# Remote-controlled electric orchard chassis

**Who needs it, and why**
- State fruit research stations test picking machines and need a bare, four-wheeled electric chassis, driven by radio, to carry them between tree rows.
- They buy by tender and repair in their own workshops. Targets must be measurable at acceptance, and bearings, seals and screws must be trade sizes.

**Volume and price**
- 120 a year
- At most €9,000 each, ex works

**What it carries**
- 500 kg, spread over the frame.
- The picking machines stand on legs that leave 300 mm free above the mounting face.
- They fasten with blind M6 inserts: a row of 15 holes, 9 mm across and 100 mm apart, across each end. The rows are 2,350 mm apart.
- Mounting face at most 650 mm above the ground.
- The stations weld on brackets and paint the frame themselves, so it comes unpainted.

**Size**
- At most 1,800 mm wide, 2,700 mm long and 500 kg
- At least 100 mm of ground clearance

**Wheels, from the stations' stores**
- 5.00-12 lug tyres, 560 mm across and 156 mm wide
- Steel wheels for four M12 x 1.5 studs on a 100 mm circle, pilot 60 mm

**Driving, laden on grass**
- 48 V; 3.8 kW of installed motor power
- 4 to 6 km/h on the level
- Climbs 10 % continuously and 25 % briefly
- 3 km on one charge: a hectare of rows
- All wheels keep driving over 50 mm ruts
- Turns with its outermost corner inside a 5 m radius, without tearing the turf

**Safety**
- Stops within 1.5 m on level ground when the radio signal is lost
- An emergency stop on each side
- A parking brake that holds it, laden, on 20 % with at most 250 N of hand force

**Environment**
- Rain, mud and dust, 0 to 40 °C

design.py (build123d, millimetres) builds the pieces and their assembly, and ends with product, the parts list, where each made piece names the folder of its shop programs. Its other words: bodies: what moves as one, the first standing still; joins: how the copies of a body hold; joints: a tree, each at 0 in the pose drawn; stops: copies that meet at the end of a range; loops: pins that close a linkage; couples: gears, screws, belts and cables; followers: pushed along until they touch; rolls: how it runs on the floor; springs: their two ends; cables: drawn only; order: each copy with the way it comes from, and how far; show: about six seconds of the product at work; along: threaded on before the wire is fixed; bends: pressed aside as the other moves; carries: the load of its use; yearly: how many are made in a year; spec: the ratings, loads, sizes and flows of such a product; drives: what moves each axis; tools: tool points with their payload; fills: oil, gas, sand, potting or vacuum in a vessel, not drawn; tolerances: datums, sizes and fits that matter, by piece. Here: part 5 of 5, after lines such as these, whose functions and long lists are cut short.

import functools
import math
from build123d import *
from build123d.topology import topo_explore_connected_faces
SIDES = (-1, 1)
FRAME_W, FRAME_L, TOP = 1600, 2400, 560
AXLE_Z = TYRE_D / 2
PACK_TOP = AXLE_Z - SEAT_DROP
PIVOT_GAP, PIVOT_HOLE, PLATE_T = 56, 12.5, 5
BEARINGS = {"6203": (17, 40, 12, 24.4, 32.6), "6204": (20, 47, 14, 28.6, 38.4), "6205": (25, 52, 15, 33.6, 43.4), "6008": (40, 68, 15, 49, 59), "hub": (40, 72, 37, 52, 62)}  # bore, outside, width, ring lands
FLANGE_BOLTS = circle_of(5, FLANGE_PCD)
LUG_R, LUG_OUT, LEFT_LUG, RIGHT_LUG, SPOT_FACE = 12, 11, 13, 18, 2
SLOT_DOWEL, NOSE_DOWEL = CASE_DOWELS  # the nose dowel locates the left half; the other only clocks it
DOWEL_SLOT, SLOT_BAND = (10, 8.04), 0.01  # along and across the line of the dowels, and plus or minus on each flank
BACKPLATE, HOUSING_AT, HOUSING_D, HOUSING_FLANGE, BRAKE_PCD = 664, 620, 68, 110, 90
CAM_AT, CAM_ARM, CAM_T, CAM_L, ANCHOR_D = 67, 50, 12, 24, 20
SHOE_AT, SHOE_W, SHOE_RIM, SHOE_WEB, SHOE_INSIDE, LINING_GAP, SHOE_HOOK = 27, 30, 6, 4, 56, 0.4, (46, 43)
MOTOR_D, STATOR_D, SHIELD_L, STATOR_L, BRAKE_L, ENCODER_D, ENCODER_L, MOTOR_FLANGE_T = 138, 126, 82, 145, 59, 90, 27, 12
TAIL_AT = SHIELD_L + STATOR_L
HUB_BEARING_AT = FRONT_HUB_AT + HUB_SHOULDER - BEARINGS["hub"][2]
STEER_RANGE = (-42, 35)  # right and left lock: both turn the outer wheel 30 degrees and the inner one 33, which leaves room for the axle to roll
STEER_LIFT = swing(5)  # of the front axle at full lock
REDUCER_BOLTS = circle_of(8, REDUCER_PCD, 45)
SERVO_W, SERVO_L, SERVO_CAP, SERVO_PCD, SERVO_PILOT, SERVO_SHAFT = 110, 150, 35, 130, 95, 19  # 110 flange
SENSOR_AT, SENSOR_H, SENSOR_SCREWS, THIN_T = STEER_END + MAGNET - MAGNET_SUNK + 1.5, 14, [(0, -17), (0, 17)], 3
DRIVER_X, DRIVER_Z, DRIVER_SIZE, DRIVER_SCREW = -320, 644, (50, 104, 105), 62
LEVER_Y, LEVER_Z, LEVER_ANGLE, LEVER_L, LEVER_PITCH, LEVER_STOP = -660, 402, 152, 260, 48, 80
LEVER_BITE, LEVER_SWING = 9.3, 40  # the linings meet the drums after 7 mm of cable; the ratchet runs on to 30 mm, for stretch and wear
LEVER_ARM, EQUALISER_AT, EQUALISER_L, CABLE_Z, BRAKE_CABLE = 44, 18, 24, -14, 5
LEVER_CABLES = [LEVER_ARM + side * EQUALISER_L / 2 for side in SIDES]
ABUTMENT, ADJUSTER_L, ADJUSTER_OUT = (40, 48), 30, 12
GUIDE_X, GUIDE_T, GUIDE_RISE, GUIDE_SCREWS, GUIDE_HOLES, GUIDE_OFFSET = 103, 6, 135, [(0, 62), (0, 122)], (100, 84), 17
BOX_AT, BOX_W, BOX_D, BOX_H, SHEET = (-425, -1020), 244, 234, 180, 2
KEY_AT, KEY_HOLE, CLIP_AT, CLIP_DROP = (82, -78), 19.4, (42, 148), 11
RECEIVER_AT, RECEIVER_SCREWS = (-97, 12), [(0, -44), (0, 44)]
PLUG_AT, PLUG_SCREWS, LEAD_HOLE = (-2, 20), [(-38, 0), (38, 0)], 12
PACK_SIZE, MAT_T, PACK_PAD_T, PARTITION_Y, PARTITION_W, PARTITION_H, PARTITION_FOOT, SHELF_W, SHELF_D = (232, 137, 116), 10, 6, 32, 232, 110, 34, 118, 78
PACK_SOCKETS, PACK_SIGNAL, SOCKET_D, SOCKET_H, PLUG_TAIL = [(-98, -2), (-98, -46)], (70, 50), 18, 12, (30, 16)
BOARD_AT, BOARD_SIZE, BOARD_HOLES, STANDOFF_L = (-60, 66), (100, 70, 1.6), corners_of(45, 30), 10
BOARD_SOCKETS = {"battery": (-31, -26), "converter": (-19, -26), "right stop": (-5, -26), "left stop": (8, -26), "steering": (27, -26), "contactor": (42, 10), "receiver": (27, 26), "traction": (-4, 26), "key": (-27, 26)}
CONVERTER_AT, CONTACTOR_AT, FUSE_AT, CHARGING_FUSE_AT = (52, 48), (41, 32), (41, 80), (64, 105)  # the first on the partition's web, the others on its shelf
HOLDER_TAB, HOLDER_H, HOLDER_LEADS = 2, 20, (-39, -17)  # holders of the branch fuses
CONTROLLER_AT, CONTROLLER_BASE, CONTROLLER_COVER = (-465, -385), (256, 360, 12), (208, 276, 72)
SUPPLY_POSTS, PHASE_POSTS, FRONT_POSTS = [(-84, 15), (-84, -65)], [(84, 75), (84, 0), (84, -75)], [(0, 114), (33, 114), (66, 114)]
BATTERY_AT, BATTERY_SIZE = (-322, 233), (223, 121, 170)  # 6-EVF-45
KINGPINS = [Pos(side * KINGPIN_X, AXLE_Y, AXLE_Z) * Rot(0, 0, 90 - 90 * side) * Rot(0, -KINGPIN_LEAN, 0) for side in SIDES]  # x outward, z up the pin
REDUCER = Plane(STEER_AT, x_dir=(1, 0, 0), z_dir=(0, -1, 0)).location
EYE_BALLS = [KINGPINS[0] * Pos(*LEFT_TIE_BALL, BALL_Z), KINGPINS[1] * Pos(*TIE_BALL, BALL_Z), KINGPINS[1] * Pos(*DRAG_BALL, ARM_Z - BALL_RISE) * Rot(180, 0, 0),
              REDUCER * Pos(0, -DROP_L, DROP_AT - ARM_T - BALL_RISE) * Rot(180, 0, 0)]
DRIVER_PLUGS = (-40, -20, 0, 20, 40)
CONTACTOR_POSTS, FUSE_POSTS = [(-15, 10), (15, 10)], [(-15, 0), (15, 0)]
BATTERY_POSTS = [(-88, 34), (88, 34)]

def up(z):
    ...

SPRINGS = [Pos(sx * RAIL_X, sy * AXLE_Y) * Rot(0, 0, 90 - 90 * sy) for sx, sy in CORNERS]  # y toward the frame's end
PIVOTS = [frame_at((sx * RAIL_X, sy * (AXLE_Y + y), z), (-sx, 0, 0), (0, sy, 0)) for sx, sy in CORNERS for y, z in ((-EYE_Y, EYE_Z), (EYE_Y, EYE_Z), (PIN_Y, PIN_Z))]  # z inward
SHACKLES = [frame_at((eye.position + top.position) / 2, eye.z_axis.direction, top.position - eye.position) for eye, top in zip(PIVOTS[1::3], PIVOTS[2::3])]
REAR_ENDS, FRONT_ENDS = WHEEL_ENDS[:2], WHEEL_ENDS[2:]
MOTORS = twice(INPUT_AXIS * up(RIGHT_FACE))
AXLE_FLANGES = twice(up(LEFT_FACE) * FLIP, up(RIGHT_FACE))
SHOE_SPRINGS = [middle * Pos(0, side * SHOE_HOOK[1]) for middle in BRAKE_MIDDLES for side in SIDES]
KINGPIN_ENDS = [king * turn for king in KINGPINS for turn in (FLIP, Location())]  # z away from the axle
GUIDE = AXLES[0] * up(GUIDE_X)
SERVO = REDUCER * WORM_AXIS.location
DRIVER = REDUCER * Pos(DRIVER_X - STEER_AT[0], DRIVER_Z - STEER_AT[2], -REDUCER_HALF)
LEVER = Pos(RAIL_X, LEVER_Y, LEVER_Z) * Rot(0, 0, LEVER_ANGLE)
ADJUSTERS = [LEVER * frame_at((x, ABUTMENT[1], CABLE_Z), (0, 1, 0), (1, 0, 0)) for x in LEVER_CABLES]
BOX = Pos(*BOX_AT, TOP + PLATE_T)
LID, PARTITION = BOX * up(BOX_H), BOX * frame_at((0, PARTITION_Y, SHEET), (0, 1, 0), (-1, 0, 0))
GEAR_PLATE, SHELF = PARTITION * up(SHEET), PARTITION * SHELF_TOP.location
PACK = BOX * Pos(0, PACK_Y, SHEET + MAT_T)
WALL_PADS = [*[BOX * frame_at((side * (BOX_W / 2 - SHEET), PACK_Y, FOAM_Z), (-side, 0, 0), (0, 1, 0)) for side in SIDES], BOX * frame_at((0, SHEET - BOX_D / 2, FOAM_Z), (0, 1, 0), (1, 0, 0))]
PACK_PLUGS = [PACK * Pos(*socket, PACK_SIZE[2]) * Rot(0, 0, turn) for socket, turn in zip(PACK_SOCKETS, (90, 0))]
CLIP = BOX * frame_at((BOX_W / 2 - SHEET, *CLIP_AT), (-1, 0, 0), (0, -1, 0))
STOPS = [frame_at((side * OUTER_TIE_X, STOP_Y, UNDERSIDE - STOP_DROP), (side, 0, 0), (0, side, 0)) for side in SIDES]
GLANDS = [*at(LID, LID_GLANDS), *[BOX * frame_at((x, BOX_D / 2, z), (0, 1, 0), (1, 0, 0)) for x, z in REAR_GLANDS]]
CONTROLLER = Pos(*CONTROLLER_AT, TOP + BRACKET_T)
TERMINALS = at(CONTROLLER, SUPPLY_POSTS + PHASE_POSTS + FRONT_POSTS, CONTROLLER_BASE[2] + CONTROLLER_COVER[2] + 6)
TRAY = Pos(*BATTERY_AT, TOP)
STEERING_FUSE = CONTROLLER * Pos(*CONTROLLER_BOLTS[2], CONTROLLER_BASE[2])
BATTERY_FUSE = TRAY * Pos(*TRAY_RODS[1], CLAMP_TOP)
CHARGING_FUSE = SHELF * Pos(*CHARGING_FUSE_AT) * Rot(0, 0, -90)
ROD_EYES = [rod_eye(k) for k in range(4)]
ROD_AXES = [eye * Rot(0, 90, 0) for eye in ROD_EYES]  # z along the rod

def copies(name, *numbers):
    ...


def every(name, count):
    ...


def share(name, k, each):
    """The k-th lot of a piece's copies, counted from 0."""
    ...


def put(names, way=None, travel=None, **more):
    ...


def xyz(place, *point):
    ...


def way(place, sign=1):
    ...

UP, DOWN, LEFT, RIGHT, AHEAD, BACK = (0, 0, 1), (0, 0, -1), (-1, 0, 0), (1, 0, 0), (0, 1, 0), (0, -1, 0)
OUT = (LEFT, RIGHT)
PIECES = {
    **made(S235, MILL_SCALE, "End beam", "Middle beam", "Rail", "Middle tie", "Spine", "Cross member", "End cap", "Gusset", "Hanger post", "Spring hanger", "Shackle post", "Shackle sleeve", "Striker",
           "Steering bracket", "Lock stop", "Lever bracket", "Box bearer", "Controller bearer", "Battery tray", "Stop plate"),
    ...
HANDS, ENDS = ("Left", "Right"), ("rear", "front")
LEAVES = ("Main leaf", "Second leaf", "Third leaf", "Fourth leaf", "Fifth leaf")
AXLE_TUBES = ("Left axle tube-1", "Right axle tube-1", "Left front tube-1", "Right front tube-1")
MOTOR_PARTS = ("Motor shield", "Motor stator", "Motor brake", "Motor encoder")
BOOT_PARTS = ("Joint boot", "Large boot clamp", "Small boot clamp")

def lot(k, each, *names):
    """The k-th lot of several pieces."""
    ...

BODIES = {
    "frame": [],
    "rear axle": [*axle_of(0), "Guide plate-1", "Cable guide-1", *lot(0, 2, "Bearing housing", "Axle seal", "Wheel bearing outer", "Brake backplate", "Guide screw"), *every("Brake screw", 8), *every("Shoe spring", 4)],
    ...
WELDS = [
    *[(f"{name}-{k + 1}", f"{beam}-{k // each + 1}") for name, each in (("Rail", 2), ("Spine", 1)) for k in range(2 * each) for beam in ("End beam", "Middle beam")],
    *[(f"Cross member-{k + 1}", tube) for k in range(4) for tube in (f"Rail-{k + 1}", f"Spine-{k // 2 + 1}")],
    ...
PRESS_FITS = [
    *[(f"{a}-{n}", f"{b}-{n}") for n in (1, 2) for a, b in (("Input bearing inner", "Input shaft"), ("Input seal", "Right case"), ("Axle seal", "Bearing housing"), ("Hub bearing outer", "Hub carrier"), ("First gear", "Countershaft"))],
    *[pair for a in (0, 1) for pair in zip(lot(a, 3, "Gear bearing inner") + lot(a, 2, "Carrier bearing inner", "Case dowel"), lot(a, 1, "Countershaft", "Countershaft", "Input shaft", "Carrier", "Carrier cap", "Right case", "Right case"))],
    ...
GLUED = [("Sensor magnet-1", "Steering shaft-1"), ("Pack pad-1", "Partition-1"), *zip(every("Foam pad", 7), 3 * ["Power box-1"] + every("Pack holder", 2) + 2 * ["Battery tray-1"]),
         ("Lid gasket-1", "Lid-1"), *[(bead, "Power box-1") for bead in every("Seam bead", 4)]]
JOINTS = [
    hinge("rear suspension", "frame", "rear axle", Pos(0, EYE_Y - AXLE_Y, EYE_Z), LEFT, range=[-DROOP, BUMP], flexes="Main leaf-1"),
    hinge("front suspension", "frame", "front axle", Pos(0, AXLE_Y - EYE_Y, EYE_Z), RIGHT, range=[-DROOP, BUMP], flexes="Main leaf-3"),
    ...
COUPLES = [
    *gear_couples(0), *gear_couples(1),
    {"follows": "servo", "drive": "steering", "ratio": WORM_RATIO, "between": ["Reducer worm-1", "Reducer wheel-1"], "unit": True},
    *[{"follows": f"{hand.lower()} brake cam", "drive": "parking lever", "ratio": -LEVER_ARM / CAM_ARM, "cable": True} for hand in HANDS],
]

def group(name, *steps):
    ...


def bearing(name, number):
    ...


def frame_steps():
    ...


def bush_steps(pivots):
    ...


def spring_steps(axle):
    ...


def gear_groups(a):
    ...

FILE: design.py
def gear_case_steps(a):
    n, end = a + 1, ENDS[a]
    yield from (put(f"Left case-{n}"), put(f"@{end} gear set", RIGHT, 165), put(f"@{end} right case", RIGHT, 110))
    yield from (put(share("Case screw", a, 8), LEFT, 35), put(f"Input seal-{n}", RIGHT, 60), put(f"Input key-{n}", AHEAD, 10))
    for k in (2 * a, 2 * a + 1):
        yield put(f"@axle tube {k + 1}", OUT[k % 2], 30)
        for screw, spot in zip(share("Flange screw", k, 5), FLANGE_BOLTS):
            yield put(screw, path=[xyz(Pos(Vector(OUT[k % 2]) * 40)), xyz(Location((0, 0, 0), AXLE_FLANGES[k].orientation), *Vector(spot) * 3)])
    yield put([*lot(a, 1, *MOTOR_PARTS, "Motor rotor", "Brake release"), *share("Motor through bolt", a, 4)], RIGHT, 50)
    yield put(share("Motor screw", a, 4), RIGHT, 35)


def corner_groups(k):
    """The axle tube and the hub of one corner."""
    n, out, inward = k % 2 + 1, OUT[k % 2], OUT[1 - k % 2]
    yield group(f"buffer pad {k + 1}", put(f"Buffer pad-{k + 1}"), put(f"Buffer nut-{k + 1}", DOWN, 45))
    welded = [put(AXLE_TUBES[k]), put(f"Axle flange-{k + 1}", inward, 20), put(f"Spring seat-{k + 1}", DOWN, 30), put(f"@buffer pad {k + 1}", UP, 30), *[put("Guide plate-1", UP, 30)] * (k == 1)]
    if k < 2:
        yield group(f"axle tube {k + 1}", *welded, put(f"Bearing housing-{n}", out, 25), put(f"Axle seal-{n}", out, 35))
    else:
        bushes = [put(bush, way(KINGPINS[n - 1], side), 20) for bush, side in zip(share("Kingpin bush", n - 1, 2), SIDES)]
        yield group(f"axle tube {k + 1}", *welded, put(f"Yoke-{n}", out, 20), *bushes, put(f"Shaft seal-{n}", inward, 15), put(f"Yoke seal-{n}", out, 20))
    yield group(f"hub {k + 1}", put(f"Wheel hub-{k + 1}"), put(share("Wheel stud", k, 4), inward, 45))


def rear_end_steps(k):
    n, out = k + 1, OUT[k]
    yield put(f"@half shaft {n}", out, 830)
    yield put([f"Brake backplate-{n}", f"Brake cam-{n}", *lot(k, 2, "Brake shoe", "Shoe spring")], out, 145)
    yield put(share("Brake screw", k, 4), out, 50)
    yield put(f"@hub {n}", out, 115)
    yield put(f"Hub washer-{n}", out, 40)
    yield put(f"Hub nut-{n}", out, 40)
    yield put(f"Split pin-{n}", UP, 40)
    yield put(f"Brake drum-{n}", out, 105)


def knuckle_groups(k):
    n, out, inward = k + 1, OUT[k], OUT[1 - k]
    yield group(f"drive shaft {n}", put(f"{HANDS[k]} front shaft-1"), put(f"Joint ring-{n}", out, 12), put(lot(k, 1, "Joint race", "Joint cage", "Joint bell", *BOOT_PARTS), out, 70))
    yield group(f"knuckle {n}", put(f"Hub carrier-{n}"), put(bearing("Hub bearing", n), inward, 45), put(f"@hub {n + 2}", out, 50), put(f"Knuckle-{n}", inward, 15), put(share("Knuckle screw", k, 4), inward, 30),
                put(f"@drive shaft {n}", inward, 125), put(f"Hub washer-{n + 2}", out, 40), put(f"Hub nut-{n + 2}", out, 40), put(f"Split pin-{n + 2}", UP, 40))


def front_end_steps(k):
    n, king = k + 1, KINGPINS[k]
    yield put(f"@knuckle {n}", OUT[k], 720)
    for ring in (2 * k + 1, 2 * k + 2):
        yield put(f"Dust seal-{ring}", AHEAD, 80)
        yield put([f"Thrust bearing seat-{ring}", f"Thrust bearing runner-{ring}"], way(KINGPIN_ENDS[ring - 1]), 30)
        yield put(f"Kingpin shim-{ring}", way(KINGPIN_ENDS[ring - 1]), 10)
    yield put(f"Lower kingpin-{n}", way(king, -1), 40)
    yield put([*share("Kingpin screw", k, 4), f"Grease nipple-{n}"], way(king, -1), 30)
    yield put(f"Upper kingpin-{n}", way(king), 40)
    yield put([f"{HANDS[k]} steering arm-1", f"Grease nipple-{n + 2}"], way(king), 25)
    yield put(share("Arm pin", k, 2), way(king), 55)
    yield put(share("Arm screw", k, 4), way(king), 55)


def ball_joint(e):
    return [f"Rod eye-{e + 1}", f"Eye ball-{e + 1}"]


def eye_bolt_steps(*ends):
    for e in ends:
        yield put(f"Eye bolt-{e + 1}", way(EYE_BALLS[e]), 70)
        yield put(f"Eye nut-{e + 1}", way(EYE_BALLS[e], -1), 30)


ORDER = [
    *frame_steps(),
    *bush_steps(range(2, 12, 3)),
    *[group(f"spring {k + 1}", put(f"Fifth leaf-{k + 1}"), *[put(f"{leaf}-{k + 1}", UP, 60) for leaf in LEAVES[3::-1]], put(f"Centre bolt-{k + 1}", UP, 50), put(f"Centre nut-{k + 1}", DOWN, 20),
            *bush_steps((3 * k, 3 * k + 1))) for k in range(4)],
    *gear_groups(0), *gear_groups(1),
    *[step for k in range(4) for step in corner_groups(k)],
    *[group(f"half shaft {k + 1}", put(f"{hand} half shaft-1"), put(bearing("Wheel bearing", k + 1), OUT[k], 130)) for k, hand in enumerate(HANDS)],
    group("rear axle", *gear_case_steps(0), *rear_end_steps(0), *rear_end_steps(1), put("Cable guide-1", RIGHT, 20), put(every("Guide screw", 2), RIGHT, 40), *spring_steps(0)),
    *knuckle_groups(0), *knuckle_groups(1),
    *[group(name, put(tube), *[put(names, way(ROD_AXES[e], -1), 35) for e in (2 * k, 2 * k + 1) for names in (f"Rod end-{e + 1}",)],
            *[put(names, way(ROD_AXES[e], -1), 35) for e in (2 * k, 2 * k + 1) for names in (f"Jam nut-{e + 1}", ball_joint(e))]) for k, (name, tube) in enumerate((("tie rod", "Tie rod-1"), ("drag link", "Drag link-1")))],
    group("front axle", *gear_case_steps(1), *front_end_steps(0), *front_end_steps(1), *spring_steps(1), put("@tie rod", UP, 60), *eye_bolt_steps(0, 1)),
    group("drop arm", put("Steering shaft-1"), put("Drop arm-1", AHEAD, 25), put("Steering key-1", RIGHT, 12), put("Sensor magnet-1", BACK, 10)),
    put(["Reducer case-1", "Reducer wheel-1", "Reducer worm-1"], path=[[0, -8, 0], [0, 0, 200]]),
    put(every("Reducer screw", len(REDUCER_BOLTS)), AHEAD, 30), put("@drop arm", path=[[0, 162, 0], [-46, 0, -111]]), put("End washer-1", BACK, 35), put("Steering nut-1", BACK, 30),
    group("sensor", put("Sensor bracket-1"), put("Angle sensor-1", AHEAD, 10), put(every("Sensor screw", 2), BACK, 15)),
    put("@sensor", path=[[0, -5, 0], [-60, 0, 0], [0, 0, -140]]), put(every("Bracket screw", 2), BACK, 20),
    put(["Servo stator-1", "Servo rotor-1"], UP, 70), put(every("Servo screw", 4), UP, 35), put("Steering driver-1", BACK, 20), put(every("Driver screw", 2), BACK, 20),
    put("@rear axle", DOWN, 300), put("@front axle", DOWN, 300),
    *[put(f"Shackle plate-{2 * k + n}", way(shackle, sign), 20) for k, shackle in enumerate(SHACKLES) for n, sign in ((1, 1), (2, -1))],
    *[put(share("Pivot bolt", k, 3), way(PIVOTS[3 * k]), 100) for k in range(4)],
    *[put(share("Pivot nut", k, 3), way(PIVOTS[3 * k], -1), 35) for k in range(4)],
    put("@drag link", path=[[0, 20, -20], [0, 60, 0]]), *eye_bolt_steps(2, 3),
    put(["Lever base-1", "Lever-1", "Equaliser-1"], DOWN, 30), put(every("Lever screw", 2), DOWN, 25),
    *[step for n, adjuster in enumerate(ADJUSTERS, 1) for step in (group(f"adjuster {n}", put(f"Cable adjuster-{n}"), put(f"Adjuster nut-{n}", way(adjuster, -1), 30)), put(f"@adjuster {n}", way(adjuster), 25))],
    *[step for k in (0, 1) for step in (put(f"Stop button-{k + 1}", OUT[k], 45), put(f"Stop nut-{k + 1}", OUT[1 - k], 38))],
    *[step for k in range(4) for step in (put([f"Tyre-{k + 1}", f"Wheel-{k + 1}"], OUT[k % 2], 170), put(share("Wheel nut", k, 4), OUT[k % 2], 35))],
    put(["Controller base-1", "Controller-1", *every("Controller terminal", len(TERMINALS)), *every("Cover screw", 4)], UP, 30), put("Steering fuse-1", UP, 20), put(every("Controller screw", 4), UP, 30),
    group("box", put("Power box-1"), put(every("Seam bead", 4), in_place="poured"), put(share("Box nut", 0, 2), UP, 10), put(share("Lid nut", 0, 3), AHEAD, 10), put(share("Lid nut", 1, 3), BACK, 10),
          *[put(f"Foam pad-{k}", way(pad), 10) for k, pad in enumerate(WALL_PADS, 1)], put(share("Gland", 1, 3), AHEAD, 15), put(share("Gland nut", 1, 3), BACK, 15)),
    group("partition", put("Partition-1"), put(share("Box nut", 1, 2), UP, 8), put([*every("Standoff", 4), *every("Unit nut", 2)], BACK, 15), put([*copies("Unit nut", 3, 4, 5, 6), "Box nut-5"], DOWN, 10), put("Pack pad-1", BACK, 15),
          put(["Contactor-1", "Fuse-1", "Charging fuse-1"], UP, 20), put([*copies("Unit screw", 3, 4, 5, 6), "Holder screw-1"], UP, 15), put("Converter-1", AHEAD, 20), put(every("Unit screw", 2), AHEAD, 15),
          put("Control board-1", AHEAD, 20), put(every("Board screw", 4), AHEAD, 15)),
    group("lid", put("Lid-1"), put([*share("Unit nut", 1, 6), *every("Pack holder", 2)], DOWN, 30), put(["Lid gasket-1", *copies("Foam pad", 4, 5)], DOWN, 60),
          put([*share("Gland", 0, 3), "Key switch-1", "Handle-1", "Receiver-1", "Charging plug-1"], UP, 35),
          put([*share("Gland nut", 0, 3), "Key nut-1"], DOWN, 35), put(share("Unit screw", 1, 6), UP, 20)),
    put("@box", UP, 30), put(every("Box screw", 2), DOWN, 20), put("Pack mat-1", UP, 190), put("Battery pack-1", UP, 190), put("@partition", UP, 190), put(every("Partition screw", 2), DOWN, 25),
    put("Clip screw-1", RIGHT, 12), put("Cable clip-1", LEFT, 12), put("Clip nut-1", LEFT, 12), put(every("Pack plug", 2), UP, 20), put("@lid", UP, 190), put(share("Lid screw", 0, 3), BACK, 15), put(share("Lid screw", 1, 3), AHEAD, 15),
    put(copies("Foam pad", 6, 7), UP, 35), put("Control battery-1", UP, 50), put("Battery clamp-1", UP, 30), put("Battery fuse-1", UP, 20), put(every("Clamp bolt", 2), UP, 200), put(every("Clamp nut", 2), DOWN, 15),
]


# Cables
# 48 V, 90 A rated and 185 A for seconds, on 25 mm2: pack (200 A), its two plugs, 150 A fuse, contactor (200 A), traction controller, three phases to each motor.
#   The controller is set to 17 Nm a motor and 135 A from the pack. The key's second pole switches the pack's output: with the key out, no stud is live and nothing drains it.
# 48 V, 2 x 0.6 A: the controller's own outputs lift the motor brakes, once it is ready and its motors hold torque; it also reads their encoders and release switches.
#   If the 48 V fail, the controller trips or its interlock opens, the springs set both brakes.
# 48 V, 30 A: from the controller's posts through the steering fuse to the steering driver, which feeds the servo and reads its encoder and the angle sensor.
# 48 V, 15 A: from the charging plug through the charging fuse to the pack.
# 13.8 V, 8 A: the converter, fed behind the main fuse, charges the control battery through the battery fuse while the key is on; both reach the control board.
# 12 V, 0.6 A, behind the key switch and both stop buttons: the contactor's coil and, through the steering driver's ready contact, the controller's interlock.
# 5 V, 0.2 A, from the board's regulator: the receiver, and the signals to and from the controller and the steering driver.
# A cable's cores are drawn as one; lugs, small plugs, the ties to the frame (which keep off the end beams' tops) and the twin inserts of shared glands are not drawn

def on(body, base=Location()):
    """Gives points of a cable on this body, with the way that it runs there where that matters."""
    def point(spot, heading=None):
        return body, (base * Pos(*spot)).position, heading and (base * Pos(*heading)).position - base.position
    return point


def cable(d, colour, *points):
    through = []
    for k, (body, spot, heading) in enumerate(points):
        heading = heading or (spot - points[k - 1][1]).normalized() + (points[k + 1][1] - spot).normalized()
        through.append([body, xyz(Pos(spot)), xyz(Pos(heading.normalized()))])
    return {"d": d, "finish": f"{colour} plastic", "through": through}

frame, axle, inside = on("frame"), on("rear axle"), on("frame", BOX)
controller, driver, servo, gear, shelf = on("frame", CONTROLLER), on("frame", DRIVER), on("frame", SERVO), on("frame", GEAR_PLATE), on("frame", SHELF)
motor, front_motor = on("rear axle", MOTORS[0]), on("front axle", MOTORS[1])
BRAKE_LEAD, ENCODER_LEAD = (-MOTOR_D / 2, 0, TAIL_AT + BRAKE_L / 2), (-ENCODER_D / 2, 0, TAIL_AT + BRAKE_L + ENCODER_L / 2)
PLUG_H, POST_Z = 7, CONTROLLER_BASE[2] + CONTROLLER_COVER[2] + 17


def from_board(socket, offset=0):
    return on("frame", PARTITION * Pos(*BOARD_AT, STANDOFF_L + BOARD_SIZE[2]) * Pos(offset, 0))((*BOARD_SOCKETS[socket], PLUG_H), UP)


def through_gland(k, offset=0):
    return [on("frame", GLANDS[k])((offset, 0, z), UP) for z in (-8, 26)]


def at_post(post, heading, rise=0):
    """A ring lug on one of the controller's studs; the cable lies along heading."""
    return controller((post[0] + 4 * heading[0] * (1 if post in PHASE_POSTS else -1), post[1], POST_Z + rise), heading)


def from_pack(pole, aside=0, drop=0):
    return on("frame", PACK_PLUGS[pole])((PLUG_TAIL[0], aside, PLUG_TAIL[1] - drop), RIGHT)


def from_controller(y, z):
    return controller((CONTROLLER_COVER[0] / 2 + 4, y, z), RIGHT)


def to_stop(k):
    return on("frame", STOPS[k])((0, 0, THIN_T - 34), UP)


def at_holder(holder, k, heading):
    return on("frame", holder)((0, HOLDER_LEADS[k], HOLDER_H), heading)


def to_driver(plug, offset=0):
    return driver((6 + offset, DRIVER_PLUGS[plug], DRIVER_SIZE[2] + 8), DOWN)


def phase_lead(k):
    spread = 10 * (1 - k)
    return cable(9, "#e0284a", at_post(PHASE_POSTS[k], RIGHT), frame((-275 - 8 * k, -400 - 58 * k, 655 - 6 * k)), frame((-212 + spread, -750, 612)), frame((-160 + spread, -985, 560)),
                 frame((-105 + spread, -1040 + spread, 478)), axle((-15, -1005 + 2 * spread, 440)), motor((2 * spread, MOTOR_D / 2 + 22, 44), BACK))


def front_phase_lead(k):
    spread = 10 * (k - 1)
    return cable(9, "#8c2a30", controller((FRONT_POSTS[k][0], FRONT_POSTS[k][1] + 4, POST_Z), AHEAD), frame((-390 + 2 * spread, -140 - spread, 628)), frame((-245, -30 - 1.5 * spread, 580)),
                 frame((-140 + spread, 100, 470)), frame((-120 + spread, 270, 425)), frame((-55, 500 + spread, 440 - spread)), front_motor((-2 * spread, MOTOR_D / 2 + 22, 44), BACK))


def brake_cable(k):
    lever, base, guide, end = on("parking lever", LEVER), on("frame", LEVER), on("rear axle", GUIDE * up(GUIDE_T)), REAR_ENDS[k]
    x, tip, side = LEVER_CABLES[k], CAM_AT + CAM_ARM, SIDES[k]
    way_out = [axle((40, -862, 415)), axle((-90, -868, 432)), axle((-300, -868, 400))] if k == 0 else [axle((190, -858, 385)), axle((330, -868, 380))]
    return cable(BRAKE_CABLE, "black", lever((x, EQUALISER_AT + 6, CABLE_Z), AHEAD), base((x, ABUTMENT[1] + ADJUSTER_OUT + 8, CABLE_Z), AHEAD), frame((305, -732 + 24 * k, LEVER_Z + CABLE_Z)), axle((190, -700 - 9 * k, 385 - 12 * k)),
                 *[guide((y, GUIDE_HOLES[k], GUIDE_OFFSET), LEFT) for y in (19, -19)], *way_out, axle((side * 590, -882, AXLE_Z + tip), OUT[k]),
                 axle(xyz(end, -side * 63, tip, BACKPLATE - 23), AHEAD), on(f"{HANDS[k].lower()} brake cam")(xyz(end, -side * 7, tip, BACKPLATE - 23), AHEAD))


def post_of(unit_at, post, height, heading, side=1):
    """A lug on a stud of the shelf; the cable leaves it along heading, or with side = -1 arrives so."""
    return shelf(Vector(*unit_at, height) + Vector(post) + Vector(heading).normalized() * 4 * side, heading)


def to_converter(x):
    return gear((CONVERTER_AT[0] - 30, CONVERTER_AT[1] + x, 12), RIGHT)


def steering_lead(k, colour, *start):
    return cable(5, colour, *start, frame((-478 + 12 * k, -190, 655)), frame((-330, -20 - 12 * k, 600)), frame((-200 + 9 * k, 90, 585)), frame((-160 + 9 * k, 240, 575)),
                 frame((-165 + 9 * k, 520, 615)), frame((-290 + 9 * k, 740, 605)), to_driver(0, 6 * k - 3))


def battery_lead(side, colour, *end):
    return cable(4, colour, from_board("battery", 2 * side), *through_gland(5, -2.2 * side), frame((-312 - 3 * side, -740, 572)), frame((-255 - 3 * side, -520, 575)), frame((-262 - 3 * side, -265, 572)),
                 frame((-310 - 60 * side, 40, 585)), frame((-325 - 145 * side, 170, 660)), *end)


def at_battery(k, offset, heading):
    return on("frame", TRAY)((BATTERY_POSTS[k][0] + offset, BATTERY_POSTS[k][1], PLATE_T + BATTERY_SIZE[2] + 6), heading)


CABLES = [
    cable(9, "red", from_pack(0), post_of(FUSE_AT, FUSE_POSTS[0], 40, RIGHT, -1)),
    cable(9, "red", post_of(FUSE_AT, FUSE_POSTS[1], 48, BACK), post_of(CONTACTOR_AT, CONTACTOR_POSTS[1], 48, BACK, -1)),
    cable(9, "#e0284a", post_of(CONTACTOR_AT, CONTACTOR_POSTS[0], 48, BACK), inside((18, 40, 158)), inside((64, -22, 141), (1, -0.6, 0)), *through_gland(1), frame((-352, -1020, 810)),
          frame((-470, -782, 715)), frame((-600, -560, 680)), frame((-632, -420, 668), AHEAD), at_post(SUPPLY_POSTS[0], RIGHT)),
    cable(9, "black", from_pack(1), inside((4, -58, 142), (0.6, 1, 0)), *through_gland(2), frame((-408, -1012, 806), AHEAD), frame((-440, -752, 700)), frame((-540, -570, 668)),
          frame((-592, -490, 668), AHEAD), at_post(SUPPLY_POSTS[1], RIGHT)),
    *[phase_lead(k) for k in range(3)],
    *[front_phase_lead(k) for k in range(3)],
    cable(5, "red", controller((SUPPLY_POSTS[0][0] - 3, SUPPLY_POSTS[0][1] + 3, POST_Z + 2), (-1, 0.3, 0)), controller((-116, 26, 74), DOWN), at_holder(STEERING_FUSE, 0, DOWN)),
    steering_lead(0, "red", at_holder(STEERING_FUSE, 1, UP), controller((-114, 105, 84))),
    steering_lead(1, "black", controller((SUPPLY_POSTS[1][0] + 4, SUPPLY_POSTS[1][1], POST_Z + 2), RIGHT), controller((-38, -5, POST_Z + 6))),
    *[cable(d, colour, servo((SERVO_W / 2 + 22, 0, z), RIGHT), frame((-62, 850, z + 596), BACK), frame((-160, 784, z + 584), LEFT), frame((-285, 779, z + 555)), to_driver(plug))
      for d, colour, z, plug in ((9, "#8c2a30", SERVO_L - 50, 3), (6, "black", SERVO_L - 14, 4))],
    cable(4, "black", on("frame", REDUCER)((12, 0, SENSOR_AT + 6), RIGHT), frame((-225, 794, 520), UP), frame((-255, 787, 614)), frame((-300, 799, 644)), to_driver(2)),
    cable(6, "#e0284a", from_board("traction"), inside((62, 76, 126), UP), inside((62, 50, 158), BACK), inside((78, 14, 149), (1, -0.9, 0)), *through_gland(0), frame((-327, -992, 798), AHEAD),
          frame((-312, -862, 720)), frame((-296, -760, 612)), frame((-285, -600, 600)), frame((-322, -506, 615)), controller((CONTROLLER_COVER[0] / 2 + 4, -120, 38), LEFT)),
    cable(5, "black", from_board("steering"), *through_gland(3), frame((-385, -802, 598)), frame((-262, -640, 572)), frame((-235, -300, 570)), frame((-135, 100, 555)), frame((-132, 265, 568)),
          frame((-140, 520, 590)), frame((-270, 735, 624)), to_driver(1)),
    cable(4, "black", from_board("left stop"), *through_gland(4, -2.2), frame((-350, -822, 580)), frame((-335, -770, 500)), frame((-340, -560, 470)), frame((-345, -330, 450)), frame((-400, -200, 448)), frame((-620, -105, 440)), to_stop(0)),
    cable(4, "black", from_board("right stop"), *through_gland(4, 2.2), frame((-335, -830, 580)), frame((-300, -790, 500)), frame((-325, -560, 470)), frame((-325, -330, 450)), frame((-230, -232, 454), RIGHT),
          frame((520, -232, 454), RIGHT), to_stop(1)),
    cable(4, "black", from_controller(-92, 32), frame((-262, -500, 596)), frame((-170, -640, 572)), frame((-105, -770, 562)), frame((-120, -860, 500)), frame((-197, -1090, 492)),
          frame((-150, -1140, 492), RIGHT), frame((-30, -1100, 395), RIGHT), axle((150, -1085, 345)), motor(BRAKE_LEAD, RIGHT)),
    cable(4, "black", from_controller(-92, 44), frame((-255, -440, 572)), frame((-180, -370, 480)), frame((-150, -265, 425)), frame((-120, 20, 260)), frame((-20, 240, 330)), frame((190, 400, 330)), front_motor(BRAKE_LEAD, RIGHT)),
    cable(5, "black", from_controller(-104, 32), frame((-270, -510, 590)), frame((-190, -600, 520)), frame((-150, -700, 485)), frame((-170, -900, 478)), frame((-215, -1090, 478)),
          frame((-163, -1146, 480), RIGHT), frame((0, -1118, 385), RIGHT), axle((200, -1100, 330)), motor(ENCODER_LEAD, RIGHT)),
    cable(5, "black", from_controller(-104, 44), frame((-240, -450, 580)), frame((-110, -330, 450)), frame((150, 60, 430)), frame((212, 140, 300), DOWN), frame((265, 150, 205), RIGHT),
          frame((318, 160, 300), UP), frame((300, 280, 400), AHEAD), front_motor(ENCODER_LEAD, RIGHT)),
    battery_lead(-1, "red", frame((-196, 254, 752)), frame((-268, 280, 784), LEFT), at_holder(BATTERY_FUSE, 1, DOWN)),
    cable(4, "red", at_holder(BATTERY_FUSE, 0, UP), frame((-280, 260, 777), RIGHT), frame((-262, 265, 758), DOWN), at_battery(1, -7, RIGHT)),
    battery_lead(1, "black", frame((-450, 259, 738)), at_battery(0, -7, RIGHT)),
    cable(3, "red", post_of(FUSE_AT, FUSE_POSTS[1], 38, RIGHT), inside((-62, 106, 144)), inside((-5, 105, 130)), inside((14, 96, 98), DOWN), inside((8, 60, 62)), to_converter(-6)),
    cable(3, "black", from_pack(1, 4.5, 4.5), inside((-6, -54, 139)), inside((4, 0, 135)), inside((8, 34, 130)), inside((9, 50, 100), DOWN), inside((2, 50, 66)), to_converter(6)),
    cable(4, "black", from_board("converter"), inside((55, 78, 28), LEFT), inside((-6, 80, 32), LEFT), gear((CONVERTER_AT[0] - 22, CONVERTER_AT[1] - 4, 22), DOWN)),
    cable(4, "black", from_board("contactor"), inside((21, 76, 104), UP), shelf((CONTACTOR_AT[0] + 8, CONTACTOR_AT[1] - 32, 16), AHEAD)),
    cable(4, "black", from_board("key"), inside((104, 74, 116)), *[on("frame", CLIP)((x, -CLIP_DROP, 5), RIGHT) for x in (-6, 6)], inside((113, -30, 136)), inside((102, -72, 137)), on("frame", LID)((KEY_AT[0] + 3, KEY_AT[1], -24), UP)),
    cable(3, "black", on("frame", PACK)((PACK_SIGNAL[0], PACK_SIGNAL[1] - 6, PACK_SIZE[2] + 4), BACK), inside((74, -56, 134), BACK), on("frame", LID)((KEY_AT[0] - 3, KEY_AT[1], -24), UP)),
    cable(4, "black", from_board("receiver"), inside((33, 70, 116), UP), inside((22, 48, 138)), inside((-10, 32, 141)), inside((-74, 16, 159)), inside((*RECEIVER_AT, BOX_H), UP)),
    cable(4, "red", post_of(FUSE_AT, FUSE_POSTS[0], 48, (0.8, 1, 0)), at_holder(CHARGING_FUSE, 1, DOWN)),
    cable(4, "red", at_holder(CHARGING_FUSE, 0, UP), inside((-88, 40, 162)), inside((-26, 25, 158), (1, -0.3, 0)), inside((PLUG_AT[0] - 2.5, PLUG_AT[1], BOX_H), UP)),
    cable(4, "black", from_pack(1, 6.5, -2), inside((-8, -54, 147)), inside((1, -2, 152), AHEAD), inside((PLUG_AT[0] + 2.5, PLUG_AT[1], BOX_H), UP)),
    *[brake_cable(k) for k in (0, 1)],
]

product = {
    "name": "Electric orchard chassis",
    "yearly": 120,
    "pieces": PIECES,
    "bodies": BODIES,
    "joins": [*[[*pair, "weld"] for pair in WELDS], *[[*pair, "press"] for pair in PRESS_FITS], *[[*pair, "glue"] for pair in GLUED],
              *[[*lot(k, 1, "Joint race", "Joint ring"), "snap"] for k in (0, 1)]],
    "joints": JOINTS,
    "stops": [*[{"joint": "steering", "at": lock, "between": ["Drop arm-1", stop]} for lock, stop in zip(STEER_RANGE, every("Lock stop", 2))],
              {"joint": "parking lever", "at": LEVER_BITE, "between": ["Brake shoe-1", "Brake drum-1"]}],
    "followers": [{"joint": f"brake shoe {k + 1}", "between": [f"Brake shoe-{k + 1}", f"Brake cam-{k // 2 + 1}"], "toward": -1} for k in range(4)],
    "bends": [lot(k, 1, "Buffer", "Striker") for k in range(4)],
    "loops": [{"between": ["tie rod", "left knuckle"], "type": "ball", "at": xyz(ROD_EYES[0]), "axis": way(ROD_EYES[0])},
              {"between": ["drag link", "right knuckle"], "type": "ball", "at": xyz(ROD_EYES[2]), "axis": way(ROD_EYES[2])},
              *[{"between": [f"{side} front wheel", f"{side} knuckle"], "at": xyz(end, 0, 0, HUB_BEARING_AT + BEARINGS["hub"][2] / 2), "axis": list(LEFT)} for side, end in zip(("left", "right"), FRONT_ENDS)]],
    "couples": COUPLES,
    "springs": [*[{"copy": f"Main leaf-{k + 1}", "from": [("rear axle", "front axle")[k // 2], xyz(spring, 15, 20, PACK_TOP)], "to": ["frame", xyz(PIVOTS[3 * k + 1])]} for k, spring in enumerate(SPRINGS)],
                *[{"copy": f"Shoe spring-{k + 1}", **{end: [f"brake shoe {k // 2 * 2 + n}", xyz(spring, side * SHOE_HOOK[0], 0, 0)] for end, n, side in (("from", 1, -1), ("to", 2, 1))}} for k, spring in enumerate(SHOE_SPRINGS)]],
    "rolls": {"along": list(AHEAD), "wheels": [[f"{ENDS[k // 2]} drive", f"Tyre-{k + 1}"] for k in range(4)], "driven_by": "rear drive"},
    # Steering: 4 Nm x 100 x 0.48, of which the reducer bears 180; the driver holds its peak to 300 Nm
    "drives": [*[{"joint": f"{end} drive", "by": lot(a, 1, "Motor stator", "Motor rotor"), "rated": 275, "peak": 495, "speed": 280, "brake": True} for a, end in enumerate(ENDS)],
               {"joint": "steering", "by": ["Servo stator-1", "Servo rotor-1"], "rated": 180, "peak": 300, "speed": 30}],
    "tools": [{"on": "Middle tie-3", "at": [0, 0, TOP], "payload_kg": 500}],
    "carries": [{"on": [*every("Rail", 4), *every("Middle beam", 2)], "newtons": 4900}],
    # The gear cases are filled up to their level plugs; the rear one's oil also stands in its tubes
    "fills": [{"in": case, "of": "mineral gear oil SAE 80W-90, GL-4", "litres": litres} for case, litres in zip(every("Left case", 2), (2.1, 1.6))],
    "tolerances": {"Left case": {"features": [{"at": [SLOT_DOWEL[0], side * DOWEL_SLOT[1] / 2, -LEFT_LUG / 2], "place": SLOT_BAND} for side in SIDES]}},
    "cables": CABLES,
    "order": ORDER,
    "show": [*[{"move": {"rear drive": drive, "front drive": drive, "steering": lock, "left rear wheel": lag, "left front shaft": lag, "front suspension": STEER_LIFT}, "seconds": seconds}
               for drive, lock, lag, seconds in ((200, 0, 0, 1.2), (400, 32, 40, 1.5), (700, -39, 0, 2.6), (840, 0, 0, 1.5))],
             {"move": {"steering": 0, "front suspension": 0, "parking lever": LEVER_BITE}, "seconds": 0.6}],
    "spec": {"grams": 370000, "volts": 48, "watts": 3800, "size": [FRAME_W, FRAME_L, None], "mates": [["Wheel hub-1", "PCD 100"]],
             "loads": [{"joint": "steering", "newton_metres": 300}, {"joint": "rear drive", "newton_metres": 510}, {"joint": "parking lever", "newtons": 250}]},
}
